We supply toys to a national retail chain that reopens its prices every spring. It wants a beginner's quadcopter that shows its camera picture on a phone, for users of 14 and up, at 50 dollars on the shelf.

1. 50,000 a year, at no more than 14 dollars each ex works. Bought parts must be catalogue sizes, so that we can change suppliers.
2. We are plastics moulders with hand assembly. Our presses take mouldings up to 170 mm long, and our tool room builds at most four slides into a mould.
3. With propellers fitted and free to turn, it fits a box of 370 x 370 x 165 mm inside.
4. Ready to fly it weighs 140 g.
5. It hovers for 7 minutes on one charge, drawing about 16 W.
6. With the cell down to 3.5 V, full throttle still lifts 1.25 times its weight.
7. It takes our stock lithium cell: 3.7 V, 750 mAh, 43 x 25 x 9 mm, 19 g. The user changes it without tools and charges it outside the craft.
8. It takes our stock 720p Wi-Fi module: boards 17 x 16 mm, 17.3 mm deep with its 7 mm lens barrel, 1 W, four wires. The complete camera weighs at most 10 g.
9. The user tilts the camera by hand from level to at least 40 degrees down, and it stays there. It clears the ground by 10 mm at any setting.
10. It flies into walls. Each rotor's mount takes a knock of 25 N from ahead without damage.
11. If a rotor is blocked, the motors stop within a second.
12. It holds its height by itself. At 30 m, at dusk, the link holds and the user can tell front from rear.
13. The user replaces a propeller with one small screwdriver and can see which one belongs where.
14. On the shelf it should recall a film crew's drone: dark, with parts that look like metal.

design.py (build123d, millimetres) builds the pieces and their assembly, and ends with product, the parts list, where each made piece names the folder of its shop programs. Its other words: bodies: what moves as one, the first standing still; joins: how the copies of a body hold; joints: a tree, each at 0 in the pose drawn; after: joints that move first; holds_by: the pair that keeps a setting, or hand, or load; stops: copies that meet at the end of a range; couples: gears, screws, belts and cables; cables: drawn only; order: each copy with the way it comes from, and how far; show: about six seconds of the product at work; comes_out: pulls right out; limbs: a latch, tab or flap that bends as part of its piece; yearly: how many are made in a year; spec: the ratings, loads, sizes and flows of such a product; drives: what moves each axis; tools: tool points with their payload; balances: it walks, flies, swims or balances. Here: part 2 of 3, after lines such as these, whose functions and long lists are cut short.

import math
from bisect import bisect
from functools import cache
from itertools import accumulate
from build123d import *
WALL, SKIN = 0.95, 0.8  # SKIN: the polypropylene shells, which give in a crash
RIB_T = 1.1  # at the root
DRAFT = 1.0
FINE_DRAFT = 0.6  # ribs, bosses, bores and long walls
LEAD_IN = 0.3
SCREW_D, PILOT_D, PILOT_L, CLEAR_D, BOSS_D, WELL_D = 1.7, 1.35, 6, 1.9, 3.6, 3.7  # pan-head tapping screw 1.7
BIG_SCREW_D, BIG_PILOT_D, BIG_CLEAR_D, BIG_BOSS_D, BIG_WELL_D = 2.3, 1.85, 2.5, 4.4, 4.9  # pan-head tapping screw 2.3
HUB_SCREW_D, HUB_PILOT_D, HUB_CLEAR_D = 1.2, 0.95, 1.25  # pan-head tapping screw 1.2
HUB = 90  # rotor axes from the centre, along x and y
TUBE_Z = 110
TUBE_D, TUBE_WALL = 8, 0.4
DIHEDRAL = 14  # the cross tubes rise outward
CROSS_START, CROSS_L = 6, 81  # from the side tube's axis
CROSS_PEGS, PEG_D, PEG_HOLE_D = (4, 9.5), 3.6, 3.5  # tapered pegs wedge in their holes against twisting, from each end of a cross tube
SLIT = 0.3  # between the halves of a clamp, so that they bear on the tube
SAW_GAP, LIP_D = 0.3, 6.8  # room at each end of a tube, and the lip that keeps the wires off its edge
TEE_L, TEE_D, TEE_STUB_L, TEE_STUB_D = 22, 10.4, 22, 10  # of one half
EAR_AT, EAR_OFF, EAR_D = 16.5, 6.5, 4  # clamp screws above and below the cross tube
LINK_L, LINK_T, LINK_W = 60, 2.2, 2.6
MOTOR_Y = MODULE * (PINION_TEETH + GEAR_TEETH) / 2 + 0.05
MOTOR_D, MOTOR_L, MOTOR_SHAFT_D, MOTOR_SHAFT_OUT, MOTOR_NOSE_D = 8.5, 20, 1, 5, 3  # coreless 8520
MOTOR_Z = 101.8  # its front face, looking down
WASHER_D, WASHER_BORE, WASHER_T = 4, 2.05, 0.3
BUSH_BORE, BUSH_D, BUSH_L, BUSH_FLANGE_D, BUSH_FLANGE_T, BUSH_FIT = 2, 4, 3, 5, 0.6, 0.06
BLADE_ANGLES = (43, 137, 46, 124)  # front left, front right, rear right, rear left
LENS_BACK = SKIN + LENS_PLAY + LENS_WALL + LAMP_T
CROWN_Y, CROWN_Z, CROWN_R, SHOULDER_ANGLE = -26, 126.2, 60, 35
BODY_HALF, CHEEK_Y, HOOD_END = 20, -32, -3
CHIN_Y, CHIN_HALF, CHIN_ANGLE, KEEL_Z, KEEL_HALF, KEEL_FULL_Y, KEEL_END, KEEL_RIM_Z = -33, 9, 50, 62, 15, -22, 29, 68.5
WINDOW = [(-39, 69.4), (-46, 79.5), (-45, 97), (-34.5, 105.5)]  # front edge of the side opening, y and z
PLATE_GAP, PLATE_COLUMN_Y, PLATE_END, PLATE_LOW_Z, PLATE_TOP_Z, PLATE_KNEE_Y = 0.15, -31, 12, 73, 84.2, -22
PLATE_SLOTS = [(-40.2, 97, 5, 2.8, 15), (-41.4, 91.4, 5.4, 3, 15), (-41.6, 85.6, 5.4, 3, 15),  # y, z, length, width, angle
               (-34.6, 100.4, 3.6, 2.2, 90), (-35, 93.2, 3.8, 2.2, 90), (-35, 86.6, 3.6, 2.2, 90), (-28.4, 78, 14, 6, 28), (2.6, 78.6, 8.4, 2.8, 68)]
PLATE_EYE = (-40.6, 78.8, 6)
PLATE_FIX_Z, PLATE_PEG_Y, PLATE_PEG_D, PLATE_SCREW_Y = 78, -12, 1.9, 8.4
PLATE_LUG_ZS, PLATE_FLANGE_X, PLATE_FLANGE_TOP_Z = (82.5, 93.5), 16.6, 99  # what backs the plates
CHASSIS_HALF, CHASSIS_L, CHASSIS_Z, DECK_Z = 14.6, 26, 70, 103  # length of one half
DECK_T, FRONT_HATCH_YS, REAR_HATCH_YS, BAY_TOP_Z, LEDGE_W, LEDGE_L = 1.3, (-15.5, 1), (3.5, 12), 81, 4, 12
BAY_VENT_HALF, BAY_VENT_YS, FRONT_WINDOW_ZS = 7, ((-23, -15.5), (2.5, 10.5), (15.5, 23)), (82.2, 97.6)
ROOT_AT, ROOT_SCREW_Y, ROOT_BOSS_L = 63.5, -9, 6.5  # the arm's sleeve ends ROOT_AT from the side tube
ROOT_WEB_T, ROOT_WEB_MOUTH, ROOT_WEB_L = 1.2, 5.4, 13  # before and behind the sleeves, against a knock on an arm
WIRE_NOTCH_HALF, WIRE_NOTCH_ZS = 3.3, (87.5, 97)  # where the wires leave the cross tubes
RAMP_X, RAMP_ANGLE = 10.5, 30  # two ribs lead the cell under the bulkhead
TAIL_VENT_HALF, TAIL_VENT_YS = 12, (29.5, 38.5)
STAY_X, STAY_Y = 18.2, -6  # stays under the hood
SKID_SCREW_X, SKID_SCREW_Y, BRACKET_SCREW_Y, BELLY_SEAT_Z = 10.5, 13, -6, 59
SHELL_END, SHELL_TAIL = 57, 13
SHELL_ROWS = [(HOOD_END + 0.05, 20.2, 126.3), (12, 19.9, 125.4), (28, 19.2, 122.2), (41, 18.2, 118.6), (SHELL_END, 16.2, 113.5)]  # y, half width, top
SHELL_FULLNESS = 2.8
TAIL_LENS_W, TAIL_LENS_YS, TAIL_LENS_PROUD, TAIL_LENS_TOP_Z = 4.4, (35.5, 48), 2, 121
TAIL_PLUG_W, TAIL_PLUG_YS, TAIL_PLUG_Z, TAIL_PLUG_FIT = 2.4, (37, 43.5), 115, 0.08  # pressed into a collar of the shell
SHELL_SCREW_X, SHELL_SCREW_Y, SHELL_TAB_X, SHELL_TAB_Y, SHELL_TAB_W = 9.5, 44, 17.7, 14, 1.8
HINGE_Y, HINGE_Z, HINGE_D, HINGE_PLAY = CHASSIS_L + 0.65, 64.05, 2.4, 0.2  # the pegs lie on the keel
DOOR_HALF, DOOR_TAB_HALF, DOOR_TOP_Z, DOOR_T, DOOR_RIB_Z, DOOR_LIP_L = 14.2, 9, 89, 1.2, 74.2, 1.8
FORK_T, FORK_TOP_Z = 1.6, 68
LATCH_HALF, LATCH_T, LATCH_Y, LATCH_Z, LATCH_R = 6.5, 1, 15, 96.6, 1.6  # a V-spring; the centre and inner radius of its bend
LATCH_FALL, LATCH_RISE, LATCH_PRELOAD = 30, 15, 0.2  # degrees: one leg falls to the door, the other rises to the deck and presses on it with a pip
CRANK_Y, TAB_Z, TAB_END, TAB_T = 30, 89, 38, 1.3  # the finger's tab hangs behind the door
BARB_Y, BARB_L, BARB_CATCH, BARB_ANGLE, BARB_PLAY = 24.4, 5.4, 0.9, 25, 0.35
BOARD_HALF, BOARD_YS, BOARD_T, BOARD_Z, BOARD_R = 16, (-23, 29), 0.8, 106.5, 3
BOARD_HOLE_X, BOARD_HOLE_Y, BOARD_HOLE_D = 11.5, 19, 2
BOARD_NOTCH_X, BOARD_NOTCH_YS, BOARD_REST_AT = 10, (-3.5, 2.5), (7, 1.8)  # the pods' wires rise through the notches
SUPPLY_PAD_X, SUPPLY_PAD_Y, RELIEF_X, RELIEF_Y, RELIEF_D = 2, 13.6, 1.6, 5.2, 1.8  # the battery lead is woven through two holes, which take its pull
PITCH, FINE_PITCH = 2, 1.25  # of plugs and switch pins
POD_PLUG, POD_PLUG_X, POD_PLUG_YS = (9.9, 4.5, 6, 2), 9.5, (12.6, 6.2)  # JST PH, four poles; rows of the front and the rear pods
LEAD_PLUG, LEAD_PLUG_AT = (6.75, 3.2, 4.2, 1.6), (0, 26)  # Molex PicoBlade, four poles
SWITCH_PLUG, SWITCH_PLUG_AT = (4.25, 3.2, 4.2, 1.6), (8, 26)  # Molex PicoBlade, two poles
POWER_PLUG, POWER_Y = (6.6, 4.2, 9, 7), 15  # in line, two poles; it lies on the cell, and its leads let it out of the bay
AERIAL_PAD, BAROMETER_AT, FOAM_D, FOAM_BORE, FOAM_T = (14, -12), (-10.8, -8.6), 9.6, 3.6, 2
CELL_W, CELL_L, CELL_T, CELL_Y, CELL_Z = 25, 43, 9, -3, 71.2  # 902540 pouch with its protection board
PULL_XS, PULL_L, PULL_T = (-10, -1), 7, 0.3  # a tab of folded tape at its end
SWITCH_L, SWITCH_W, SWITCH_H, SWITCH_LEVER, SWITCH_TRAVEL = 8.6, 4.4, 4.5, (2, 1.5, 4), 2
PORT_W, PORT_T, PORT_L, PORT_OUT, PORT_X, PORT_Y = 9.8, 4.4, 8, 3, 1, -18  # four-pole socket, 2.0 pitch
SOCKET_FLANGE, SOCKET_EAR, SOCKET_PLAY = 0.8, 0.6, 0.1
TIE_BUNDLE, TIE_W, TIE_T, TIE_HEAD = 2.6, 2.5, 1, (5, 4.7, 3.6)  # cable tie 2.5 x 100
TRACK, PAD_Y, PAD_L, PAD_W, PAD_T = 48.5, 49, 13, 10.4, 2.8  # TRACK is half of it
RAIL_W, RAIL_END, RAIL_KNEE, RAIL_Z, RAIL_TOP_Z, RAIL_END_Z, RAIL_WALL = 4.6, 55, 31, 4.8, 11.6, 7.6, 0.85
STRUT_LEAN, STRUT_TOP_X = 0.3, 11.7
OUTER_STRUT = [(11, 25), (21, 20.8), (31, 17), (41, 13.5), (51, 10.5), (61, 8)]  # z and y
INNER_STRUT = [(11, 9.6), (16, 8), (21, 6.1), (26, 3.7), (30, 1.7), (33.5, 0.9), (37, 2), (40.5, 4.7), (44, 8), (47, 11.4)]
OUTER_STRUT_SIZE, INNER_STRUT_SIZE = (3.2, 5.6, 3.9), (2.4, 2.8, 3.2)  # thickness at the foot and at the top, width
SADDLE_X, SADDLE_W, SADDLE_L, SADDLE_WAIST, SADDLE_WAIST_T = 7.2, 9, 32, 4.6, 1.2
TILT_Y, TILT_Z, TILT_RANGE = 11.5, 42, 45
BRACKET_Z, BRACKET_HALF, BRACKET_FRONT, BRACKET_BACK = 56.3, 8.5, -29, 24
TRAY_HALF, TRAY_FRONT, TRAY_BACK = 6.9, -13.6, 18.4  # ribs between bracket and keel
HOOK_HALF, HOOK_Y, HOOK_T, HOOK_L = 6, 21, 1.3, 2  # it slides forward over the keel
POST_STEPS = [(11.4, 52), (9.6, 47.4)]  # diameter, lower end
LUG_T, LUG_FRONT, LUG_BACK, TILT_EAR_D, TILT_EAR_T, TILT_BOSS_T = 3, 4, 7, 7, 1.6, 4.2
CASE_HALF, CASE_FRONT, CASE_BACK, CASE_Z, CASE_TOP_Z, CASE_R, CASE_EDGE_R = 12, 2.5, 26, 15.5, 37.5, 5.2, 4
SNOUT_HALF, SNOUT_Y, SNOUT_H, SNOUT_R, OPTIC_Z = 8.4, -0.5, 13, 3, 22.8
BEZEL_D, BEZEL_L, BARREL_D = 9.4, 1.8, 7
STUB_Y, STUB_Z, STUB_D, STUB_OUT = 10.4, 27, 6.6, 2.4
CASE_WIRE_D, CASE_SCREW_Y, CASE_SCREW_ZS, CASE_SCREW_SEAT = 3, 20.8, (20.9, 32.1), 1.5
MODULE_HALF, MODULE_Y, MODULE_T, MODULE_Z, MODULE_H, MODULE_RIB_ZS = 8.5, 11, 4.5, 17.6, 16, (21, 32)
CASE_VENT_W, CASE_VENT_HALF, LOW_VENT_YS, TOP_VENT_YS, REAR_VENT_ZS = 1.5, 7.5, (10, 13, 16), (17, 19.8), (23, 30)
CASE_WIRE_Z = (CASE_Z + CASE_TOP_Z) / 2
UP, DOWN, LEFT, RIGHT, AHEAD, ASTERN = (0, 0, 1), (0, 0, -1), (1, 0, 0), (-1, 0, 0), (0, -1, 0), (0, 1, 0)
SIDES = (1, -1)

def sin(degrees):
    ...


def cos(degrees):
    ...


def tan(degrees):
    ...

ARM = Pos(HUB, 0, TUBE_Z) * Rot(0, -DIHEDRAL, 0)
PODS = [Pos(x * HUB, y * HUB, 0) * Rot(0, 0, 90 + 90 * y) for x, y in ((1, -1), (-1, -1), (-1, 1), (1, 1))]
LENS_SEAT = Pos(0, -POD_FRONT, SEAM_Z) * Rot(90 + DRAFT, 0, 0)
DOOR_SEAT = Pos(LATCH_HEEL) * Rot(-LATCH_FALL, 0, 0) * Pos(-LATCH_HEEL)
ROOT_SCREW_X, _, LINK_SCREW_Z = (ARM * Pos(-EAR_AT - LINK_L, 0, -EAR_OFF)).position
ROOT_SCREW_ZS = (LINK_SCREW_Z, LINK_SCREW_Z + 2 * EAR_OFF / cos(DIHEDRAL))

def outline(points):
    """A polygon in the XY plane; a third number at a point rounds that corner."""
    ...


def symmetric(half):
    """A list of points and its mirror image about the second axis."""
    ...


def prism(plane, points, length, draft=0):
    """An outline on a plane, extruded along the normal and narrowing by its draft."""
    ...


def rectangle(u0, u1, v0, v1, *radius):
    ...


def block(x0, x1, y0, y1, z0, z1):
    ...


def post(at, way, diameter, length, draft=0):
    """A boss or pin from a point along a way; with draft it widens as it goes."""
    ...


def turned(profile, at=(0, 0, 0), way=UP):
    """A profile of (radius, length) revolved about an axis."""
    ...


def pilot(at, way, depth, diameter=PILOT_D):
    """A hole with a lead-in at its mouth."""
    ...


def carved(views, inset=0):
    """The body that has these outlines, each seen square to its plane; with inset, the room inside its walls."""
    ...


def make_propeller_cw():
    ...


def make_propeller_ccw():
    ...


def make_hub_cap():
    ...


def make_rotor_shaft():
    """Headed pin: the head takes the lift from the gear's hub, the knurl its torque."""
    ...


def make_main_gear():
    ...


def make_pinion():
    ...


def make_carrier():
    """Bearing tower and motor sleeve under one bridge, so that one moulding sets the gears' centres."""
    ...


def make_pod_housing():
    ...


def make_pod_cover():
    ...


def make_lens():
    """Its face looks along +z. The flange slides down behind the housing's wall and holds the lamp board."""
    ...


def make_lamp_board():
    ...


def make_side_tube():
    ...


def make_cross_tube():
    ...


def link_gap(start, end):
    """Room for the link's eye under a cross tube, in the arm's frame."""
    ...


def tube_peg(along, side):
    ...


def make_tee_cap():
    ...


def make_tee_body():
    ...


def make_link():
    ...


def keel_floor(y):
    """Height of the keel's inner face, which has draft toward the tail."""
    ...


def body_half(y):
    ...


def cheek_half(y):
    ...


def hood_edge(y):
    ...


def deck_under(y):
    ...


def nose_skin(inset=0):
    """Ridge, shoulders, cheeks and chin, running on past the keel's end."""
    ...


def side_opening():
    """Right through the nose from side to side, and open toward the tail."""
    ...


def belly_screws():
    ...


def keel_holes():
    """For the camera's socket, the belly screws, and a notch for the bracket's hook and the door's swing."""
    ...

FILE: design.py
def plate_lugs():
    """Ribs inside the cheeks, which reach behind the front edge of each side plate."""
    y = WINDOW[1][0]
    face = cheek_half(y) - WALL / cos(20) - 0.05
    root = Plane((0, y - 10, 0), x_dir=RIGHT, z_dir=ASTERN)
    return both_sides([prism(root, rectangle(-face - 0.1, 2 - face, z - 0.55, z + 0.55), 13, FINE_DRAFT) & nose_skin(SKIN / 2) for z in PLATE_LUG_ZS])


def make_nose():
    with BuildPart() as nose:
        add(nose_skin())
        add(nose_skin(SKIN), mode=Mode.SUBTRACT)
        add(side_opening(), mode=Mode.SUBTRACT)
        add(plate_lugs())
        add(keel_holes(), mode=Mode.SUBTRACT)
    return nose.part


def make_side_plate(side):
    """Pierced silver frame, flush with the nose's cheek."""
    (y0, z0), *front, (y1, z1) = [(y + PLATE_GAP * 1.4, z) for y, z in WINDOW]
    edge = [(y0, z0 + PLATE_GAP), *front, (y1 - PLATE_GAP, z1 - PLATE_GAP * 2), (PLATE_COLUMN_Y, z1 - PLATE_GAP * 2), (PLATE_COLUMN_Y, PLATE_TOP_Z + 0.6, 2),
            (PLATE_END, PLATE_TOP_Z, 2), (PLATE_END, PLATE_LOW_Z, 2), (PLATE_KNEE_Y, PLATE_LOW_Z)]
    with BuildPart() as plate:
        with BuildSketch(Plane.YZ):
            add(outline(edge))
            for y, z, length, width, angle in PLATE_SLOTS:
                with Locations((y, z)):
                    SlotOverall(length, width, rotation=angle, mode=Mode.SUBTRACT)
            for y, z, diameter in (PLATE_EYE, (PLATE_SCREW_Y, PLATE_FIX_Z, CLEAR_D)):
                with Locations((y, z)):
                    Circle(diameter / 2, mode=Mode.SUBTRACT)
        extrude(amount=2 * BODY_HALF)
        add(nose_skin(), mode=Mode.INTERSECT)
        add(nose_skin(WALL), mode=Mode.SUBTRACT)
        add(post((body_half(PLATE_PEG_Y) - WALL / 2, PLATE_PEG_Y, PLATE_FIX_Z), RIGHT, PLATE_PEG_D, 3, -DRAFT))
        back, low = Plane((BODY_HALF - WALL * 0.8, 0, 0), x_dir=AHEAD, z_dir=RIGHT), PLATE_TOP_Z - RIB_T  # a flange stiffens the column and bears on the chassis
        add(prism(back, rectangle(-PLATE_COLUMN_Y + 0.1, -PLATE_COLUMN_Y + 0.1 + RIB_T, low, PLATE_FLANGE_TOP_Z), back.origin.X - PLATE_FLANGE_X, FINE_DRAFT))
        add(prism(back, rectangle(CHASSIS_L - 5, -PLATE_COLUMN_Y + 0.1 + RIB_T, low, PLATE_TOP_Z), back.origin.X - chassis_half(CHASSIS_L - 5) - 0.1, FINE_DRAFT))
        if side < 0:
            mirror(about=Plane.YZ, mode=Mode.REPLACE)
    return plate.part


def make_left_plate():
    return make_side_plate(1)


def make_right_plate():
    return make_side_plate(-1)


def shell_section(y, half, top, base):
    """An arch across the body: a superellipse that leans in from its feet."""
    high = top - base
    lean = min(tan(1.5) * high, 0.6 * half)
    turns = [k * math.pi / 400 for k in range(401)]
    rises = [abs(math.sin(t)) ** (2 / SHELL_FULLNESS) if 0 < k < 400 else 0 for k, t in enumerate(turns)]
    fine = [Vector((half - lean * r) * math.copysign(abs(math.cos(t)) ** (2 / SHELL_FULLNESS), math.cos(t)), y, base + high * r) for t, r in zip(turns, rises)]
    run = [0, *accumulate((b - a).length for a, b in zip(fine, fine[1:]))]
    spots = [(bisect(run, s := run[-1] * k / 12) - 1, s) for k in range(1, 12)]
    points = [fine[0], *(fine[i] + (fine[i + 1] - fine[i]) * ((s - run[i]) / (run[i + 1] - run[i])) for i, s in spots), fine[-1]]
    ways = [Vector(-lean, 0, way * high).normalized() * (run[-1] / 12) for way in SIDES]
    return Wire([Edge.make_spline(points, ways, parameters=list(range(13)), scale=False), Edge.make_line(fine[-1], fine[0])])


@cache
def shell_skin(inset=0):
    """The top shell's arch along its rows, closed by a dome at the tail; with inset, the room, open in front and below."""
    guide = Edge.make_spline([Vector(half, y, top) for y, half, top in SHELL_ROWS])
    start, dome = SHELL_ROWS[0][0] - inset, SHELL_END - SHELL_TAIL
    stations = [(start + (dome - start) * k / 8, 1) for k in range(8)]
    stations += [(dome + (SHELL_TAIL - inset) * sin(a), cos(a)) for a in range(0, 81, 10)]
    sections = []
    for y, size in stations:
        half, _, top = guide @ max((y - SHELL_ROWS[0][0]) / (SHELL_END - SHELL_ROWS[0][0]), 0)
        sections.append(shell_section(y, (half - inset * 1.08) * size, DECK_Z + (top - DECK_Z - inset * 1.08) * size, DECK_Z - inset / 2))
    return Solid.make_loft(sections)


def shell_front():
    """The shell's front rim leans back with the mould's draft."""
    y = SHELL_ROWS[0][0]
    return prism(Plane.YZ.offset(-30), [(y - 5, DECK_Z - 1), (y, DECK_Z - 1), (y + 30 * tan(FINE_DRAFT), DECK_Z + 29), (y - 5, DECK_Z + 29)], 60)


def oblong(width, ys, z, draft=0):
    """Stands on the centre line, from z up through the shell's crown."""
    return prism(Plane.XY.offset(z), rectangle(-width / 2, width / 2, *ys, width / 2 - 0.2), CROWN_Z - z, draft)


def tail_plug(grow=0, z=TAIL_PLUG_Z):
    return oblong(TAIL_PLUG_W + 2 * grow, (TAIL_PLUG_YS[0] - grow, TAIL_PLUG_YS[1] + grow), z, -FINE_DRAFT)


def make_tail_lens():
    """A green strip on the crown, lit by a green lamp at the flight board's rear edge."""
    with BuildPart() as lens:
        add(oblong(TAIL_LENS_W + 0.4, TAIL_LENS_YS, TAIL_PLUG_Z - 3, 2))
        add(shell_skin(), mode=Mode.SUBTRACT)
        add(tail_plug(TAIL_PLUG_FIT / 2))
        add(shell_skin(-TAIL_LENS_PROUD), mode=Mode.INTERSECT)
        split(bisect_by=Plane.XY.offset(TAIL_LENS_TOP_Z), keep=Keep.BOTTOM)
    return lens.part


def make_top_shell():
    seat_z = DECK_Z + SWITCH_H + 0.2
    with BuildPart() as inside:
        for side in SIDES:
            add(post((side * SHELL_SCREW_X, SHELL_SCREW_Y, DECK_Z), UP, BOSS_D - 0.2, 25, FINE_DRAFT))
            add(prism(Plane.XY.offset(DECK_Z + 20).rotated((0, 180, 0)), rectangle(side * (SHELL_TAB_X - SHELL_TAB_W / 2 - 0.2), side * 25, SHELL_TAB_Y - 0.7, SHELL_TAB_Y + 0.7), 20, FINE_DRAFT))
        add(prism(Plane((0, 0, seat_z + 15), x_dir=RIGHT, z_dir=DOWN), rectangle(-3, 3, SHELL_SCREW_Y + 1.1, SHELL_SCREW_Y + 2.2), 15, FINE_DRAFT))  # holds the switch down
        add(tail_plug(SKIN, TAIL_PLUG_Z + 0.3))
        add(shell_skin(SKIN / 2), mode=Mode.INTERSECT)
    with BuildPart() as shell:
        add(shell_skin())
        add([shell_skin(SKIN), shell_front()], mode=Mode.SUBTRACT)
        add(inside.part)
        add(tail_plug(), mode=Mode.SUBTRACT)
        for side in SIDES:
            add(block(side * (SHELL_TAB_X - SHELL_TAB_W / 2), side * (SHELL_TAB_X + SHELL_TAB_W / 2), SHELL_TAB_Y - SKIN / 2, SHELL_TAB_Y + SKIN / 2, DECK_Z - 2, DECK_Z + 0.5))
            add(pilot((side * SHELL_SCREW_X, SHELL_SCREW_Y, DECK_Z), UP, PILOT_L), mode=Mode.SUBTRACT)
    return shell.part


def chassis_section(y, half, low, high):
    return Wire.make_polygon([(x, y, z) for x, z in rectangle(-half, half, low, high)])


def chassis_half(y):
    return CHASSIS_HALF - abs(y) * tan(FINE_DRAFT)


def both_sides(shapes):
    return [*shapes, *[shape.mirror(Plane.YZ) for shape in shapes]]


def root_hollows(end):
    """Tube saddles, link gaps, clamp screw holes and the wires' notch of the front (-1) or rear (1) chassis."""
    floor, middle = CROSS_START + CROSS_L + SAW_GAP, HUB / cos(DIHEDRAL) + 1
    saddle = turned([(0, ROOT_AT - 1), (TUBE_D / 2, ROOT_AT - 1), (TUBE_D / 2, floor), (LIP_D / 2, floor), (LIP_D / 2, middle), (0, middle)], way=RIGHT).moved(ARM)
    gap = link_gap(ROOT_AT - 1, EAR_AT + LINK_L + EAR_D / 2 + 0.3).moved(ARM)
    screws = [post((ROOT_SCREW_X, -1, z), ASTERN, PILOT_D, ROOT_BOSS_L + 1) if end > 0 else post((ROOT_SCREW_X, ROOT_SCREW_Y, z), ASTERN, CLEAR_D - 0.1, 1 - ROOT_SCREW_Y, FINE_DRAFT)
              for z in ROOT_SCREW_ZS]
    notch = prism(Plane((0, -end, 0), x_dir=(-end, 0, 0), z_dir=(0, end, 0)), rectangle(-WIRE_NOTCH_HALF, WIRE_NOTCH_HALF, *WIRE_NOTCH_ZS), WIRE_NOTCH_HALF + 1, DRAFT)
    return [*both_sides([saddle, gap, *screws]), notch]


def root_beam(end):
    """The two arms' half sleeves meet in the middle of the chassis, and a web runs along their backs."""
    sleeve, wall, middle = TEE_STUB_D / 2, (HUB - CHASSIS_HALF) / cos(DIHEDRAL), HUB / cos(DIHEDRAL) + 2
    mouth, edge, foot = ROOT_AT + 0.6, ROOT_WEB_T / 2, ROOT_WEB_T / 2 + ROOT_WEB_L * tan(FINE_DRAFT)
    with BuildPart() as beam:
        add(turned([(0, ROOT_AT), (TUBE_D / 2 - 0.2, ROOT_AT), (sleeve, ROOT_AT + 0.5), (sleeve, middle), (0, middle)], way=RIGHT).moved(ARM))
        add(carved([(Plane.XY, [(-mouth, 0), (-mouth, end * ROOT_WEB_MOUTH), (-wall, end * ROOT_WEB_L), (-middle, end * ROOT_WEB_L), (-middle, 0)]),
                    (Plane.YZ, [(0, foot), (end * (ROOT_WEB_L + 1), edge), (end * (ROOT_WEB_L + 1), -edge), (0, -foot)])]).moved(ARM))
        add(block(0, HUB, 0, end * CHASSIS_L, CHASSIS_Z, TUBE_Z), mode=Mode.INTERSECT)
        mirror(about=Plane.YZ)
    return beam.part


def board_pilots(end):
    return [pilot((side * BOARD_HOLE_X, end * BOARD_HOLE_Y, BOARD_Z), DOWN, BOARD_Z - DECK_Z + 1.5) for side in SIDES]


def deck_hatch(ys):
    """The wires rise through it to the flight board."""
    return block(-CHASSIS_HALF + 1.5, CHASSIS_HALF - 1.5, *ys, DECK_Z - 1.7, DECK_Z + 1)


def floor_vents(end):
    """They let the cell's heat out."""
    return [prism(Plane.XY.offset(CHASSIS_Z - 1), rectangle(-BAY_VENT_HALF, BAY_VENT_HALF, *ys, 2), 2.6) for ys in BAY_VENT_YS if ys[0] * end > 0]


def front_window():
    """Open from wall to wall in front of the arms' beam; the walls thicken toward the beam."""
    (low, high), half = FRONT_WINDOW_ZS, chassis_half(CHASSIS_L) - WALL
    return prism(Plane.XY.offset(low), symmetric([(half, -CHASSIS_L - 1), (half - CHASSIS_L * tan(FINE_DRAFT), 0)]), high - low)


def chassis_fittings(end):
    """All bosses outside the front (-1) or rear (1) chassis."""
    length, fix_y = ROOT_BOSS_L if end > 0 else -ROOT_SCREW_Y, PLATE_SCREW_Y if end > 0 else PLATE_PEG_Y
    with BuildPart() as fittings:
        for z in ROOT_SCREW_ZS:
            with BuildSketch(Plane((ROOT_SCREW_X - 2, 0, z), x_dir=LEFT, z_dir=(0, end, 0))):
                SlotCenterToCenter(4, EAR_D - 0.1)
            extrude(amount=length, taper=FINE_DRAFT)
        face = body_half(fix_y) - WALL - 0.02
        add(post((face, fix_y, PLATE_FIX_Z), RIGHT, BOSS_D + 0.2, 7, FINE_DRAFT))
        add(pilot((face, fix_y, PLATE_FIX_Z), RIGHT, 4.7, PILOT_D if end > 0 else PLATE_PEG_D + 0.2), mode=Mode.SUBTRACT)
        add(block(0, CHASSIS_HALF - 0.6, -30, 30, 60, 110), mode=Mode.SUBTRACT)
        add(block(0, 40, 0, -end * 30, 60, 110), mode=Mode.SUBTRACT)
        mirror(about=Plane.YZ)
        add([post((side * BOARD_HOLE_X, end * BOARD_HOLE_Y, BOARD_Z), DOWN, BOSS_D, BOARD_Z - DECK_Z + 0.3, DRAFT) for side in SIDES])
        rib_y, floor = end * SKID_SCREW_Y, Plane((0, 0, CHASSIS_Z + 0.3), x_dir=RIGHT, z_dir=DOWN)  # a cross rib ties the two skids' bosses
        add(prism(floor, rectangle(0.3 - CHASSIS_HALF, CHASSIS_HALF - 0.3, rib_y - RIB_T / 2, rib_y + RIB_T / 2), floor.origin.Z - keel_floor(rib_y), FINE_DRAFT))
        for x, y in (at for at in belly_screws() if at[1] * end > 0):
            add(post((x, y, keel_floor(y)), UP, BIG_BOSS_D, CHASSIS_Z + 0.3 - keel_floor(y), FINE_DRAFT))
            add(pilot((x, y, keel_floor(y)), UP, CHASSIS_Z - keel_floor(y), BIG_PILOT_D), mode=Mode.SUBTRACT)
    return fittings.part


def root_pegs(end):
    return both_sides([tube_peg(CROSS_START + CROSS_L - at, end).moved(ARM) for at in CROSS_PEGS])


def chassis_slit():
    return block(-40, 40, -SLIT / 2, SLIT / 2, KEEL_Z, BOARD_Z)


def hood_stay():
    """Stands on the upper clamp boss, under the edge of the nose's hood."""
    foot, top, outer = ROOT_SCREW_ZS[1], hood_edge(STAY_Y) - 0.1, body_half(STAY_Y) - 0.1
    section = [(STAY_X - RIB_T, foot), (STAY_X + 0.6, foot), (outer, DECK_Z - 1), (outer - 0.05, top), (outer - 1.2, top), (outer - 1.5, DECK_Z - 1)]
    return prism(Plane.XZ, section, -STAY_Y, FINE_DRAFT) - block(0, 30, HOOD_END - 0.2, 1, DECK_Z - 0.2, top + 1)


def front_room(inset=WALL):
    back, lean = -CHASSIS_L + inset, (CHASSIS_L - inset) * tan(FINE_DRAFT)
    return Solid.make_loft([chassis_section(0, CHASSIS_HALF - inset, CHASSIS_Z + inset, DECK_Z - inset), chassis_section(back, chassis_half(back) - inset, CHASSIS_Z + inset + lean, DECK_Z - inset - lean)], True)


def make_front_chassis():
    with BuildPart() as chassis:
        add(Solid.make_loft([chassis_section(y, chassis_half(y), CHASSIS_Z, DECK_Z) for y in (0, -CHASSIS_L)], True))
        add(front_room(), mode=Mode.SUBTRACT)
        add(block(0.6 - CHASSIS_HALF, CHASSIS_HALF - 0.6, WALL / 2 - CHASSIS_L, 0, *FRONT_WINDOW_ZS))
        add(front_window(), mode=Mode.SUBTRACT)
        add([chassis_fittings(-1), root_beam(-1)])
        wall = Plane((0, -CHASSIS_L + WALL / 2, 0), x_dir=RIGHT, z_dir=ASTERN)
        add([prism(wall, rectangle(side * (CHASSIS_HALF - WALL - LEDGE_W), side * (CHASSIS_HALF - 0.6), BAY_TOP_Z, BAY_TOP_Z + 1.1), LEDGE_L, FINE_DRAFT) for side in SIDES])  # over the cell
        add(both_sides([hood_stay()]))
        add([chassis_slit(), *root_hollows(-1), *board_pilots(-1), deck_hatch(FRONT_HATCH_YS), *floor_vents(-1)], mode=Mode.SUBTRACT)
        add(root_pegs(-1))
    return chassis.part


def rear_room():
    """It widens toward the door."""
    def section(y):
        lean = (CHASSIS_L - y) * tan(FINE_DRAFT)
        return chassis_section(y, chassis_half(CHASSIS_L) - WALL - lean, CHASSIS_Z + WALL + lean, DECK_Z - DECK_T - lean)
    return Solid.make_loft([section(0), section(CHASSIS_L)], True)


def cell_ramp():
    """Hangs under the beam's web, and slopes down to the bulkhead's edge."""
    start, top, end = SLIT / 2 + WALL, TUBE_Z - (HUB - RAMP_X) * tan(DIHEDRAL), ROOT_WEB_L - 0.5
    return carved([(Plane.YZ, [(start / 2, BAY_TOP_Z), (start, BAY_TOP_Z), (end, BAY_TOP_Z + (end - start) * tan(RAMP_ANGLE)), (end, top), (start / 2, top)]),
                   (Plane.XY, [(RAMP_X - 0.6, 0), (RAMP_X + 0.6, 0), (RAMP_X + WALL / 2, ROOT_WEB_L), (RAMP_X - WALL / 2, ROOT_WEB_L)])])


def shelf_holes():
    """Through the rear deck: latch catch, air outlet for the board, switch lever, shell tabs and screws."""
    low, high = DECK_Z - 1.7, DECK_Z + 1
    lever_x, lever_y = (SWITCH_LEVER[0] + SWITCH_TRAVEL + 1) / 2, (SWITCH_LEVER[1] + 1) / 2
    return [block(-LATCH_HALF - 0.4, LATCH_HALF + 0.4, BARB_Y - BARB_L + 1.5, BARB_Y + BARB_PLAY, low, high),
            prism(Plane.XY.offset(low), rectangle(-TAIL_VENT_HALF, TAIL_VENT_HALF, *TAIL_VENT_YS, 2), high - low),
            block(-lever_x, lever_x, SHELL_SCREW_Y - lever_y, SHELL_SCREW_Y + lever_y, low, high),
            *both_sides([block(SHELL_TAB_X - SHELL_TAB_W / 2 - 0.1, SHELL_TAB_X + SHELL_TAB_W / 2 + 0.1, SHELL_TAB_Y - 0.6, SHELL_TAB_Y + 0.6, low, high),
                         post((SHELL_SCREW_X, SHELL_SCREW_Y, low), UP, CLEAR_D, high - low)])]


def make_rear_chassis():
    fork_x, fork_z, slot = DOOR_TAB_HALF + HINGE_PLAY, HINGE_Z - HINGE_D / 2, HINGE_D / 2 + HINGE_PLAY / 2
    prong = slot + 1.2
    with BuildPart() as shelf:  # closes the top shell from below
        extrude(shell_skin().faces().sort_by(Axis.Z)[0], amount=3, dir=DOWN)
        add(prism(Plane.YZ.offset(-30), [(0, deck_under(0)), (70, deck_under(70)), (70, DECK_Z + 1), (0, DECK_Z + 1)], 60), mode=Mode.INTERSECT)
    with BuildPart() as chassis:
        add(Solid.make_loft([chassis_section(y, chassis_half(y), CHASSIS_Z, DECK_Z - 0.5) for y in (0, CHASSIS_L)], True))
        add(shelf.part)
        add(rear_room(), mode=Mode.SUBTRACT)
        add(block(-CHASSIS_HALF + 0.6, CHASSIS_HALF - 0.6, 0, SLIT / 2 + WALL, BAY_TOP_Z, DECK_Z - 0.5))  # bulkhead
        add([chassis_fittings(1), root_beam(1), *both_sides([cell_ramp()])])
        add(both_sides([post((*BOARD_REST_AT, BOARD_Z), DOWN, 1.6, BOARD_Z - DECK_Z + 0.3, DRAFT)]))  # they back the board where the plugs are pushed in
        with BuildSketch(Plane.XY.offset(DECK_Z)):  # the switch's pocket
            with Locations((0, SHELL_SCREW_Y)):
                Rectangle(SWITCH_L + 0.3 + 2 * WALL, SWITCH_W + 0.3 + 2 * WALL)
                Rectangle(SWITCH_L + 0.3, SWITCH_W + 0.3, mode=Mode.SUBTRACT)
        extrude(amount=2.5)
        for side in SIDES:  # forks for the door's pegs, open toward the keel
            fork = [(HINGE_Y - prong, fork_z), (HINGE_Y + prong, fork_z), (HINGE_Y + prong - 0.1, FORK_TOP_Z - 1), (CHASSIS_L, FORK_TOP_Z), (CHASSIS_L, CHASSIS_Z + 0.3), (HINGE_Y - prong - 0.15, CHASSIS_Z + 0.3)]
            add(carved([(Plane.YZ, fork), (Plane.XZ, [(side * (fork_x + 0.08), fork_z), (side * (fork_x + FORK_T), fork_z), (side * (fork_x + FORK_T + 0.08), CHASSIS_Z + 0.4), (side * fork_x, CHASSIS_Z + 0.4)])]))
        add(prism(Plane.YZ.offset(-20), [(HINGE_Y - slot, 60), (HINGE_Y + slot, 60), (HINGE_Y + slot, HINGE_Z + slot, slot - 0.05), (HINGE_Y - slot, HINGE_Z + slot, slot - 0.05)], 40), mode=Mode.SUBTRACT)
        add([chassis_slit(), *root_hollows(1), *board_pilots(1), deck_hatch(REAR_HATCH_YS), *floor_vents(1), *shelf_holes()], mode=Mode.SUBTRACT)
        add(root_pegs(1))
    return chassis.part


def latch_outlines():
    """The spring from the door round its bend to the barb, and the crank that goes on over the door's top down to the tab."""
    inner, outer, back, half, middle = LATCH_R, LATCH_R + LATCH_T, CRANK_Y + TAB_T, (LATCH_FALL + LATCH_RISE) / 2, (LATCH_FALL - LATCH_RISE) / 2
    foot = lambda r: (HINGE_Y, LATCH_Z - (HINGE_Y - LATCH_Y) * tan(LATCH_FALL) - r / cos(LATCH_FALL))
    bend = lambda r: (LATCH_Y - r / sin(half) * cos(middle), LATCH_Z + r / sin(half) * sin(middle), r)
    top = deck_under(BARB_Y) - 0.05
    tip, tip_z, under = BARB_Y - 0.7, deck_under(BARB_Y) + LATCH_PRELOAD + BARB_CATCH, top - TAB_T - 0.4
    spring = [foot(inner), bend(inner), (BARB_Y + 2, top - LATCH_T + 0.6), (BARB_Y + 2, top), (BARB_Y, top), (BARB_Y - 0.2, tip_z), (tip, tip_z),
              (tip - BARB_L, tip_z - BARB_L * tan(BARB_ANGLE)), bend(outer), foot(outer)]
    crank = [(BARB_Y - 1, under), (CRANK_Y, under, 0.6), (CRANK_Y, TAB_Z - TAB_T, 2), (TAB_END, TAB_Z - TAB_T, 1), (TAB_END, TAB_Z + 0.8), (TAB_END - 0.9, TAB_Z + 0.8),
             (TAB_END - 1.6, TAB_Z), (back, TAB_Z, 0.8), (back, under + TAB_T + 0.1, 1.8), (BARB_Y - 1, under + TAB_T + 0.1)]
    return spring, crank


def make_battery_door():
    """Turns on two pegs at its foot. Shut, it stands with a lip on the bay's floor, and the barb of its spring catches in the deck."""
    inner, outer, rib_y, sill = HINGE_Y - DOOR_T / 2, HINGE_Y + DOOR_T / 2, CELL_Y + CELL_L / 2 + 0.3, CHASSIS_Z + WALL + 0.02
    lip = [(HINGE_Y, sill), (inner - DOOR_LIP_L + 0.8, sill), (inner - DOOR_LIP_L, sill + 0.45), (inner - DOOR_LIP_L, sill + RIB_T), (HINGE_Y, sill + RIB_T)]
    with BuildPart() as door:
        with Locations(DOOR_SEAT.inverse()):
            add(prism(Plane.YZ, rectangle(inner, outer, CHASSIS_Z, DOOR_TOP_Z), DOOR_HALF, FINE_DRAFT))
            add(prism(Plane.YZ, rectangle(inner, outer, HINGE_Z, CHASSIS_Z + 1), DOOR_TAB_HALF, FINE_DRAFT))
            add(prism(Plane.YZ, rectangle(rib_y, HINGE_Y, DOOR_RIB_Z - 0.55, DOOR_RIB_Z + 0.55), DOOR_TAB_HALF, FINE_DRAFT))  # keeps the cell forward
            add(post((0, HINGE_Y, HINGE_Z), LEFT, HINGE_D + 0.25, DOOR_TAB_HALF, -FINE_DRAFT))
            add(post((0, HINGE_Y, HINGE_Z), LEFT, HINGE_D, DOOR_TAB_HALF + HINGE_PLAY + FORK_T))
            add([prism(Plane.YZ, section, LATCH_HALF, FINE_DRAFT) for section in (lip, *latch_outlines())])
            add(turned([(0, 0), (0.1, 0), (0.8, 0.5), (0, 0.5)], (0, BARB_Y + 1, deck_under(BARB_Y) + LATCH_PRELOAD), DOWN))  # the pip, drawn free: into the deck
        mirror(about=Plane.YZ)
    return door.part


def board_edge(inset=0):
    """Its corners and the notches in its sides."""
    (front, back), (start, end), side, floor = BOARD_YS, BOARD_NOTCH_YS, BOARD_HALF - inset, BOARD_NOTCH_X - inset
    return symmetric([(side, front + inset, BOARD_R), (side, start - inset, 0.6), (floor, start - inset, 1.2), (floor, end + inset, 1.2), (side, end + inset, 0.6), (side, back - inset, BOARD_R)])


def make_flight_board():
    with BuildPart() as board:
        with BuildSketch():
            add(outline(board_edge()))
            with GridLocations(2 * BOARD_HOLE_X, 2 * BOARD_HOLE_Y, 2, 2):
                Circle(BOARD_HOLE_D / 2, mode=Mode.SUBTRACT)
            with Locations(*[(side * RELIEF_X, RELIEF_Y) for side in SIDES]):
                Circle(RELIEF_D / 2, mode=Mode.SUBTRACT)
        extrude(amount=BOARD_T)
    return board.part


def make_barometer_pad():
    """A ring of foam, sticky on both faces; the sensor stands free in its bore."""
    with BuildPart() as pad:
        with BuildSketch():
            Circle(FOAM_D / 2)
            Circle(FOAM_BORE / 2, mode=Mode.SUBTRACT)
        extrude(amount=FOAM_T)
    return pad.part


def make_barometer_lid():
    """Dry open-cell foam: it lets the air's pressure through, and keeps off draught and light."""
    with BuildPart() as lid:
        with BuildSketch():
            Circle(FOAM_D / 2)
        extrude(amount=FOAM_T)
    return lid.part


# ---------------------------------------------------------------- Skid


def strut_x(z):
    """The struts bow outward on a parabola from the rail to the belly."""
    (low, _), (high, _) = OUTER_STRUT[0], OUTER_STRUT[-1]
    bow = (TRACK - STRUT_TOP_X - STRUT_LEAN * (high - low)) / (high - low) ** 2
    return TRACK - STRUT_LEAN * (z - low) - bow * (z - low) ** 2


def strut(stations, size):
    """An oval that thickens toward the top, where it bends most."""
    foot, top, width = size
    sections = []
    for k, (z, y) in enumerate(stations):
        (z0, y0), (z1, y1) = stations[max(k - 1, 0)], stations[min(k + 1, len(stations) - 1)]
        slant = math.hypot(1, strut_x(z + 0.5) - strut_x(z - 0.5))
        across = math.hypot(1, (y1 - y0) / (z1 - z0) / slant) if k < len(stations) - 1 else 1
        thick = foot + (top - foot) * (z - stations[0][0]) / (stations[-1][0] - stations[0][0])
        oval = [(strut_x(z) + thick / 2 * slant * cos(a), y + width / 2 * across * sin(a), z) for a in range(0, 360, 45)]
        sections.append(Wire([Edge.make_spline([Vector(p) for p in oval], periodic=True, parameters=list(range(9)))]))
    return Solid.make_loft(sections)


def saddle_holes():
    """For the screws, and to core out the struts' roots."""
    depth = KEEL_Z - BELLY_SEAT_Z
    return [hole for y in SIDES for hole in (post((SKID_SCREW_X, y * SKID_SCREW_Y, BELLY_SEAT_Z - 0.2), UP, BIG_CLEAR_D, depth + 1, FINE_DRAFT),
                                             post((STRUT_TOP_X + 1, y * OUTER_STRUT[-1][1], BELLY_SEAT_Z + 0.6), UP, 1.8, depth, 8))]


def rail_pockets():
    # The rail is cored from its inner side, here its rear half
    floor, roof, last, end = RAIL_Z + RAIL_WALL, RAIL_TOP_Z - RAIL_WALL - 0.4, RAIL_KNEE + 3, RAIL_END - 2.2
    bays = [rectangle(0.6, RAIL_KNEE / 2, floor, roof, 0.8), rectangle(RAIL_KNEE / 2 + RAIL_WALL, last, floor, roof - 0.2, 0.8),
            [(last + RAIL_WALL, floor, 0.8), (RAIL_END - 10, PAD_T + 0.7), (end, PAD_T + 0.4, 0.8), (end, RAIL_END_Z - RAIL_WALL, 1.6), (last + RAIL_WALL, roof - 0.6, 0.8)]]
    return [prism(Plane.YZ.offset(TRACK - RAIL_W / 2), bay, RAIL_W - RAIL_WALL, DRAFT) for bay in bays]


def make_skid():
    roof, pad = PAD_W / 2 * tan(DRAFT), PAD_W / 2
    with BuildPart() as skid:
        with BuildSketch(Plane.YZ.offset(TRACK - RAIL_W / 2)):
            add(outline(symmetric([(RAIL_KNEE + 6, RAIL_Z, 30), (RAIL_END - 9, PAD_T - 0.8), (RAIL_END - 0.6, PAD_T - 0.8), (RAIL_END - 0.6, RAIL_END_Z, 3), (RAIL_KNEE, RAIL_TOP_Z, 40)])))
        extrude(amount=RAIL_W)
        fillet([e for e in skid.edges() if e.bounding_box().size.X < 0.01 and e.center().Z > PAD_T], 0.8)
        add(rail_pockets(), mode=Mode.SUBTRACT)
        add(carved([(Plane.XY, rectangle(TRACK - pad, TRACK + pad, PAD_Y - PAD_L / 2, PAD_Y + PAD_L / 2, pad - 0.2)),
                    (Plane.XZ, [(TRACK, 0), (TRACK + pad + 0.1, roof, 1), (TRACK + pad + 0.1, PAD_T - roof, 1.2), (TRACK, PAD_T), (TRACK - pad - 0.1, PAD_T - roof, 1.2), (TRACK - pad - 0.1, roof, 1)])]))
        for start, end, under in ((SADDLE_WAIST, SADDLE_L / 2, BELLY_SEAT_Z), (-SADDLE_WAIST - 3, SADDLE_WAIST + 3, KEEL_Z - SADDLE_WAIST_T)):
            add(carved([(Plane.XY, rectangle(SADDLE_X, SADDLE_X + SADDLE_W, start, end, 2)),
                        (Plane.XZ, [(SADDLE_X - 1, KEEL_Z), (SADDLE_X - 1, under + 0.06), (STRUT_TOP_X, under), (SADDLE_X + SADDLE_W + 1, under + 0.06), (SADDLE_X + SADDLE_W + 1, KEEL_Z)])]))
        add(strut(OUTER_STRUT, OUTER_STRUT_SIZE))
        add(strut(INNER_STRUT, INNER_STRUT_SIZE))
        add(saddle_holes(), mode=Mode.SUBTRACT)
        split(bisect_by=Plane.XZ, keep=Keep.BOTTOM)
        mirror(about=Plane.XZ)
    return skid.part

# ---------------------------------------------------------------- Camera


def tilt_hole():
    return post((-LUG_T, TILT_Y, TILT_Z), LEFT, CLEAR_D - 0.1, 2 * LUG_T)


def port_hole():
    """Long enough for the bracket to slide off its hook."""
    return block(PORT_X - PORT_W / 2 - 0.4, PORT_X + PORT_W / 2 + 0.4, PORT_Y - PORT_T / 2 - HOOK_L - 0.6, PORT_Y + PORT_T / 2 + 0.4, BRACKET_Z - 1, BRACKET_Z + 2)


def bracket_well():
    return post((0, BRACKET_SCREW_Y, BELLY_SEAT_Z), DOWN, BIG_WELL_D, BELLY_SEAT_Z - BRACKET_Z + 1, DRAFT)


def bracket_hook():
    """Half of the clip that takes the keel's edge."""
    lip, back = keel_floor(HOOK_Y - HOOK_L) + 0.1, HOOK_Y + HOOK_T
    clip = [(TRAY_BACK - WALL / 2, KEEL_Z - HOOK_T), (back, KEEL_Z - HOOK_T, 0.6), (back, lip + HOOK_T, 0.6), (HOOK_Y - HOOK_L, lip + HOOK_T), (HOOK_Y - HOOK_L, lip + LEAD_IN),
            (HOOK_Y - HOOK_L + 2 * LEAD_IN, lip), (HOOK_Y, lip), (HOOK_Y, KEEL_Z), (TRAY_BACK - WALL / 2, KEEL_Z)]
    return prism(Plane.YZ, clip, HOOK_HALF, FINE_DRAFT)


def post_room(inset):
    (wide, step_z), (narrow, end_z) = POST_STEPS
    return turned([(0, BRACKET_Z + 2), (wide / 2 - inset + 0.1, BRACKET_Z + 2), (wide / 2 - inset, step_z + inset + 0.6), (narrow / 2 - inset + 0.1, step_z + inset - 0.4),
                   (narrow / 2 - inset, end_z + inset), (0, end_z + inset)], (0, TILT_Y, 0))


def make_camera_bracket():
    reach, top, wide, ring = TILT_Z - CASE_TOP_Z, BRACKET_Z + 1, POST_STEPS[0][0], POST_STEPS[1][1] + 1.4
    corner = reach * tan(TILT_RANGE / 2)  # the lug's two flats end the tilt
    lug = [(-LUG_FRONT, 6), (-LUG_FRONT, -reach), (corner, -reach, reach - 0.05), (LUG_BACK, -reach + (LUG_BACK - corner) * tan(TILT_RANGE)), (LUG_FRONT, 4.5), (LUG_FRONT, 6)]
    with BuildPart() as bracket:
        add(post_room(0))
        split(bisect_by=Plane.XY.offset(top), keep=Keep.BOTTOM)
        add(turned([(0, ring - 0.7), (wide / 2 - 0.1, ring - 0.6, 0.4), (wide / 2 - 0.1, ring + 0.6, 0.4), (0, ring + 0.7)], (0, TILT_Y, 0)))
        add(carved([(Plane.XY, rectangle(-BRACKET_HALF, BRACKET_HALF, BRACKET_FRONT, BRACKET_BACK, 7)),
                    (Plane.XZ, symmetric([(0, BRACKET_Z - 0.1), (BRACKET_HALF + 1, BRACKET_Z), (BRACKET_HALF + 1, top)]))]))
        add(prism(Plane.YZ.offset(-LUG_T / 2), [(TILT_Y + p[0], TILT_Z + p[1], *p[2:]) for p in lug], LUG_T))
        add(prism(Plane.XY.offset(top), symmetric([(TRAY_HALF, TRAY_FRONT), (TRAY_HALF, TRAY_BACK), (0, TRAY_BACK + 0.1)]), KEEL_Z - top, FINE_DRAFT))
        add(prism(Plane((0, 0, KEEL_Z), x_dir=RIGHT, z_dir=DOWN), rectangle(WALL + 0.05 - TRAY_HALF, TRAY_HALF - WALL - 0.05, TRAY_FRONT - 1, TRAY_BACK - RIB_T), KEEL_Z - top, FINE_DRAFT), mode=Mode.SUBTRACT)
        add(both_sides([bracket_hook()]))
        add(post((0, BRACKET_SCREW_Y, KEEL_Z), DOWN, BIG_WELL_D + 2 * WALL, KEEL_Z - top, DRAFT))
        add(post((0, BRACKET_SCREW_Y, BELLY_SEAT_Z), UP, BIG_CLEAR_D, KEEL_Z - BELLY_SEAT_Z, FINE_DRAFT), mode=Mode.SUBTRACT)
        add([post_room(WALL), tilt_hole(), port_hole(), bracket_well()], mode=Mode.SUBTRACT)
    return bracket.part


@cache
def case_skin(inset=0):
    """The camera's left half, from its joint face toward +x."""
    with BuildPart() as skin:
        for y0, y1, z0, z1, radius, half, edge in ((CASE_FRONT, CASE_BACK, CASE_Z, CASE_TOP_Z, CASE_R, CASE_HALF, CASE_EDGE_R),
                                                   (SNOUT_Y, CASE_FRONT + 8, OPTIC_Z - SNOUT_H / 2, OPTIC_Z + SNOUT_H / 2, SNOUT_R, SNOUT_HALF, SNOUT_R - 0.6)):
            with BuildPart():
                add(prism(Plane.YZ, rectangle(y0 + inset, y1 - inset, z0 + inset, z1 - inset, radius - inset), half - inset, DRAFT))
                fillet(faces().sort_by(Axis.X)[-1].edges(), edge - inset)
        add(post((CASE_HALF - 2, STUB_Y, STUB_Z), LEFT, STUB_D - 2 * inset, STUB_OUT + 2 - inset, -3))
    return skin.part


def case_hollows():
    """Openings in the joint face for the lens barrel, the wires and the cooling air."""
    half, deep = CASE_VENT_W / 2, SKIN + 0.8
    vents = [*[rectangle(y - half, y + half, z - deep, z + deep) for z, ys in ((CASE_Z, LOW_VENT_YS), (CASE_TOP_Z, TOP_VENT_YS)) for y in ys],
             *[rectangle(CASE_BACK - deep, CASE_BACK + deep, z - half, z + half) for z in REAR_VENT_ZS]]
    return [post((0, SNOUT_Y - BEZEL_L - 1, OPTIC_Z), ASTERN, BARREL_D + 0.05, BEZEL_L + 3), post((0, CASE_BACK - 2, CASE_WIRE_Z), ASTERN, CASE_WIRE_D, 3),
            *[prism(Plane.YZ.offset(-1), vent, CASE_VENT_HALF + 1, DRAFT) for vent in vents]]


def case_wells():
    return [post((CASE_SCREW_SEAT, CASE_SCREW_Y, z), LEFT, WELL_D, CASE_HALF, FINE_DRAFT) for z in CASE_SCREW_ZS]


def make_camera_half(side):
    """The left half (1) bears the screws' heads, the right half their threads."""
    ear = TILT_EAR_T if side > 0 else TILT_BOSS_T
    with BuildPart() as half:
        add(case_skin())
        add(turned([(0, -0.4), (BEZEL_D / 2, -0.4), (BEZEL_D / 2, BEZEL_L - 0.5), (BARREL_D / 2 - 0.1, BEZEL_L), (0, BEZEL_L)], (0, SNOUT_Y, OPTIC_Z), AHEAD))
        split(bisect_by=Plane.YZ)
        add(case_skin(SKIN), mode=Mode.SUBTRACT)
        with BuildSketch(Plane.YZ.offset(LUG_T / 2)):
            add(outline([(TILT_Y - TILT_EAR_D / 2, CASE_TOP_Z - 0.5), (TILT_Y + TILT_EAR_D / 2, CASE_TOP_Z - 0.5),
                         (TILT_Y + TILT_EAR_D / 2, TILT_Z + TILT_EAR_D / 2, 3.4), (TILT_Y - TILT_EAR_D / 2, TILT_Z + TILT_EAR_D / 2, 3.4)]))
        extrude(amount=min(ear, TILT_EAR_T), taper=DRAFT)
        add(post((LUG_T / 2, TILT_Y, TILT_Z), LEFT, BOSS_D + 0.4, ear, -DRAFT))
        add(post((LUG_T / 2, TILT_Y, TILT_Z), LEFT, CLEAR_D - 0.1 if side > 0 else PILOT_D, ear), mode=Mode.SUBTRACT)
        for z in MODULE_RIB_ZS:  # notched ribs hold the module's boards
            wall = Plane((CASE_HALF - SKIN + 0.3, 0, 0), x_dir=ASTERN, z_dir=RIGHT)
            add(prism(wall, rectangle(MODULE_Y - 1.5, MODULE_Y + MODULE_T + 1.3, -z - RIB_T / 2, -z + RIB_T / 2), 4.4, FINE_DRAFT))
        add(block(0, MODULE_HALF + 0.05, MODULE_Y - 0.05, MODULE_Y + MODULE_T + 0.05, MODULE_Z, MODULE_Z + MODULE_H), mode=Mode.SUBTRACT)
        for z in CASE_SCREW_ZS:
            add(post((0, CASE_SCREW_Y, z), LEFT, WELL_D + 2 * SKIN if side > 0 else BOSS_D, CASE_HALF - SKIN / 2, FINE_DRAFT) & case_skin(SKIN / 2))
            add(post((0, CASE_SCREW_Y, z), LEFT, CLEAR_D, 3) if side > 0 else pilot((0, CASE_SCREW_Y, z), LEFT, 7), mode=Mode.SUBTRACT)
        add([*case_hollows(), *(case_wells() if side > 0 else [])], mode=Mode.SUBTRACT)
        if side < 0:
            mirror(about=Plane.YZ, mode=Mode.REPLACE)
    return half.part


def make_camera_left():
    return make_camera_half(1)


def make_camera_right():
    return make_camera_half(-1)


# ---------------------------------------------------------------- Bought parts


def make_screw(diameter, length):
    """Pan-head tapping screw with a cross recess; the head bears on z = 0."""
    r, head, high = diameter / 2, diameter * 0.95, diameter * 0.83
    with BuildPart() as screw:
        add(turned([(0, -length), (r * 0.2, -length), (r, diameter * 0.8 - length), (r, 0), (head, 0), (head, high, high * 0.55), (0, high)]))
        with Locations((0, 0, high)):
            for turn in (0, 90):
                Box(diameter * 1.05, diameter * 0.24, high * 1.1, rotation=(0, 0, turn), mode=Mode.SUBTRACT)
    return screw.part


def make_motor_can():
    """The front face lies on z = 0 and the shaft points to +z."""
    r, bore = MOTOR_D / 2, MOTOR_SHAFT_D / 2 + 0.03
    with BuildPart() as can:
        add(turned([(0, 0.4 - MOTOR_L), (r - 0.5, 0.4 - MOTOR_L), (r - 0.5, -MOTOR_L), (r, -MOTOR_L), (r, 0, 0.4), (MOTOR_NOSE_D / 2, 0), (MOTOR_NOSE_D / 2, 0.5), (bore, 0.5), (bore, 2.9 - MOTOR_L), (0, 2.9 - MOTOR_L)]))
    return can.part


def make_motor_shaft():
    with BuildPart() as shaft:
        add(post((0, 0, 3 - MOTOR_L), UP, MOTOR_SHAFT_D, MOTOR_SHAFT_OUT + MOTOR_L - 3))
        chamfer(shaft.edges().group_by(Axis.Z)[-1], 0.1)
    return shaft.part


def make_bush():
    """The flange's underside lies on z = 0."""
    bore, r, flange, end = BUSH_BORE / 2, BUSH_D / 2, BUSH_FLANGE_D / 2, BUSH_FLANGE_T - BUSH_L
    with BuildPart() as bush:
        add(turned([(bore, end), (r - 0.2, end), (r, end + 0.2), (r, 0), (flange, 0), (flange, BUSH_FLANGE_T), (bore, BUSH_FLANGE_T)]))
    return bush.part


def make_washer():
    with BuildPart() as washer:
        add(turned(rectangle(WASHER_BORE / 2, WASHER_D / 2, 0, WASHER_T)))
    return washer.part


def make_cell():
    with BuildPart() as cell:
        Box(CELL_W, CELL_L, CELL_T, align=(Align.CENTER, Align.CENTER, Align.MIN))
        fillet(cell.edges(), 1.5)
        add(prism(Plane.XY.offset(CELL_T - 1.2), rectangle(*PULL_XS, CELL_L / 2 - 3, CELL_L / 2 + PULL_L, 1.5), PULL_T))
    return cell.part


def socket_mouth(width, height, length, end, play=0):
    """The room that a plug and its key take, from the socket's floor to z = end."""
    floor = length - min(4, length * 2 / 3)
    return [block(-width / 2 + 0.6, width / 2 - 0.6, -height / 2 + 0.8, height / 2 - 0.8, floor, end), block(-0.55 - play, 0.55 + play, 0, height / 2 - 0.35 + play, floor, end)]


def make_socket(width, height, length, _=0):
    """Keyed socket along z, its mouth at z = length."""
    # Contacts and solder tails are left out
    with BuildPart() as socket:
        add(block(-width / 2, width / 2, -height / 2, height / 2, 0, length))
        add(socket_mouth(width, height, length, length, 0.05), mode=Mode.SUBTRACT)
    return socket.part


def make_camera_socket():
    """Its flange bears on the keel's inner face, and two sprung ears catch under the keel."""
    # The ears are drawn without the slits that let them spring
    seat, catch, side = PORT_Z - keel_floor(PORT_Y - PORT_T), PORT_Z - KEEL_Z + SOCKET_PLAY, PORT_W / 2
    ear = [(side - 0.4, catch + 3.8), (side + 0.1, catch + 3.8), (side + SOCKET_EAR, catch), (side + 0.1, catch), (side, catch + 1), (side - 0.4, catch + 1)]
    with BuildPart() as socket:
        add(make_socket(PORT_W, PORT_T, PORT_L))
        add(block(-side, side, -PORT_T / 2 - SOCKET_FLANGE, PORT_T / 2 + SOCKET_FLANGE, seat, seat - SOCKET_FLANGE))
        add(both_sides([prism(Plane.XZ.offset(-1), ear, 2)]))
    return socket.part


def make_plug(width, height, length, out):
    """A keyed plug, as it sits in its socket."""
    with BuildPart() as plug:
        add(socket_mouth(width, height, length, length + out))
        add(block(-width / 2, width / 2, -height / 2 + 0.3, height / 2 - 0.3, length + out - 1.2, length + out))
    return plug.part


def make_cable_tie():
    """Drawn closed round a bundle along y, with its tail cut off."""
    r = TIE_BUNDLE / 2
    with BuildPart() as tie:
        with BuildSketch(Plane.XZ):
            for size, mode in ((r + TIE_T, Mode.ADD), (r, Mode.SUBTRACT)):
                Circle(size, mode=mode)
                Rectangle(size, size, align=Align.MAX, mode=mode)
        extrude(amount=TIE_W / 2, both=True)
        with Locations((-r - TIE_T / 2, 0, -r - TIE_HEAD[2] / 2)):
            Box(*TIE_HEAD)
    return tie.part


def make_switch_body():
    """Its face lies on z = 0 with the lever toward +z and three pins behind."""
    with BuildPart() as switch:
        add(block(-SWITCH_L / 2, SWITCH_L / 2, -SWITCH_W / 2, SWITCH_W / 2, -SWITCH_H, 0))
        with Locations((0, 0, 0)):
            Box(SWITCH_LEVER[0] + SWITCH_TRAVEL, SWITCH_LEVER[1] + 0.2, 2, mode=Mode.SUBTRACT)
        with Locations(*[(k * PITCH, 0, -SWITCH_H) for k in (-1, 0, 1)]):
            Box(0.6, 0.4, 6)
    return switch.part


def make_switch_lever():
    with BuildPart() as lever:
        with Locations((-SWITCH_TRAVEL / 2, 0, -0.95)):
            Box(*SWITCH_LEVER[:2], SWITCH_LEVER[2] + 0.95, align=(Align.CENTER, Align.CENTER, Align.MIN))
    return lever.part


def make_camera_module():
    """Sensor board and Wi-Fi board in a stack, behind the lens holder and barrel."""
    front = SNOUT_Y - BEZEL_L + 0.5
    with BuildPart() as module:
        for y in (MODULE_Y, MODULE_Y + MODULE_T - 1):
            add(block(-MODULE_HALF, MODULE_HALF, y, y + 1, MODULE_Z, MODULE_Z + MODULE_H))
        add(block(-6, 6, MODULE_Y, MODULE_Y + MODULE_T, MODULE_Z + 2, MODULE_Z + MODULE_H - 2))
        add(block(-4.5, 4.5, MODULE_Y - 5, MODULE_Y, OPTIC_Z - 4.5, OPTIC_Z + 4.5))
        add(turned([(0, front + 0.3), (1.6, front + 0.7), (2.6, front), (BARREL_D / 2, front), (BARREL_D / 2, MODULE_Y), (0, MODULE_Y)], (0, 0, OPTIC_Z), ASTERN))
    return module.part


# ---------------------------------------------------------------- Places

CORNERS = ("front left", "front right", "rear right", "rear left")
SENSES = (-1, 1, -1, 1)  # 1: anticlockwise from above
ROTORS = [Pos(pod.position) * Rot(0, 0, angle) for pod, angle in zip(PODS, BLADE_ANGLES)]
MOTOR_SEAT = Pos(0, MOTOR_Y, MOTOR_Z) * Rot(180, 0, 0)
LAMP_SEAT = LENS_SEAT * Pos(0, 0, -LENS_BACK)
SWITCH_SEAT = Pos(0, SHELL_SCREW_Y, DECK_Z) * Rot(180, 0, 0)
BOARD_TOP_Z = BOARD_Z + BOARD_T
POD_SOCKETS = [Pos(math.copysign(POD_PLUG_X, pod.position.X), POD_PLUG_YS[pod.position.Y > 0], BOARD_TOP_Z) * Rot(0, 0, 180 * (pod.position.X < 0)) for pod in PODS]
LEAD_SEAT, SWITCH_PLUG_SEAT = Pos(*LEAD_PLUG_AT, BOARD_TOP_Z), Pos(*SWITCH_PLUG_AT, BOARD_TOP_Z)
POWER_HALF, POWER_Z = sum(POWER_PLUG[2:]) / 2, CELL_Z + CELL_T + POWER_PLUG[1] / 2
POWER_SEAT = Plane((POWER_HALF, POWER_Y, POWER_Z), x_dir=AHEAD, z_dir=RIGHT).location
PORT_Z = BRACKET_Z + PORT_L
PORT_SEAT = Pos(PORT_X, PORT_Y, PORT_Z) * Rot(180, 0, 0)
TIE_SEAT = Pos(0, CASE_BACK - SKIN - TIE_HEAD[1] / 2 - 0.05, CASE_WIRE_Z) * Rot(0, 60, 0)


def facing(at, way):
    """The place of a screw whose head bears at a point and looks along a way."""
    return Plane(at, z_dir=way).location


def point(place, *at):
    return list((place * Pos(*at)).position)


def heading(place, *way):
    return list(((place * Pos(*way)).position - place.position).normalized())


if __name__ == "__main__":
    cw, ccw, cap, shaft, gear, pinion = make_propeller_cw(), make_propeller_ccw(), make_hub_cap(), make_rotor_shaft(), make_main_gear(), make_pinion()
    carrier, housing, cover, lens, lamp = make_carrier(), make_pod_housing(), make_pod_cover(), make_lens(), make_lamp_board()
    can, spindle, bush, washer = make_motor_can(), make_motor_shaft(), make_bush(), make_washer()
    side_tube, cross_tube, tee_cap, tee_body, link, skid = make_side_tube(), make_cross_tube(), make_tee_cap(), make_tee_body(), make_link(), make_skid()
    board_screw, cover_screw, clamp_screw, chassis_screw = (make_screw(SCREW_D, length) for length in (5, 6, 8, 14))
    pod_socket, pod_plug = make_socket(*POD_PLUG), make_plug(*POD_PLUG)
    hub_screw, belly_screw = make_screw(HUB_SCREW_D, 8), make_screw(BIG_SCREW_D, 10)
    assembly = Compound(children=[
        Pos() * make_front_chassis(),  # Front chassis-1
        Pos() * make_rear_chassis(),  # Rear chassis-1
        Pos() * make_nose(),  # Nose-1
        Pos() * make_top_shell(),  # Top shell-1
        Pos() * make_tail_lens(),  # Tail lens-1
        Pos() * make_left_plate(),  # Left plate-1
        Pos() * make_right_plate(),  # Right plate-1
        DOOR_SEAT * make_battery_door(),  # Battery door-1
        Pos(0, 0, BOARD_Z) * make_flight_board(),  # Flight board-1
        Pos(*BAROMETER_AT, BOARD_TOP_Z) * make_barometer_pad(),  # Barometer pad-1
        Pos(*BAROMETER_AT, BOARD_TOP_Z + FOAM_T) * make_barometer_lid(),  # Barometer lid-1
        *[seat * pod_socket for seat in POD_SOCKETS],  # Pod socket
        *[seat * pod_plug for seat in POD_SOCKETS],  # Pod plug
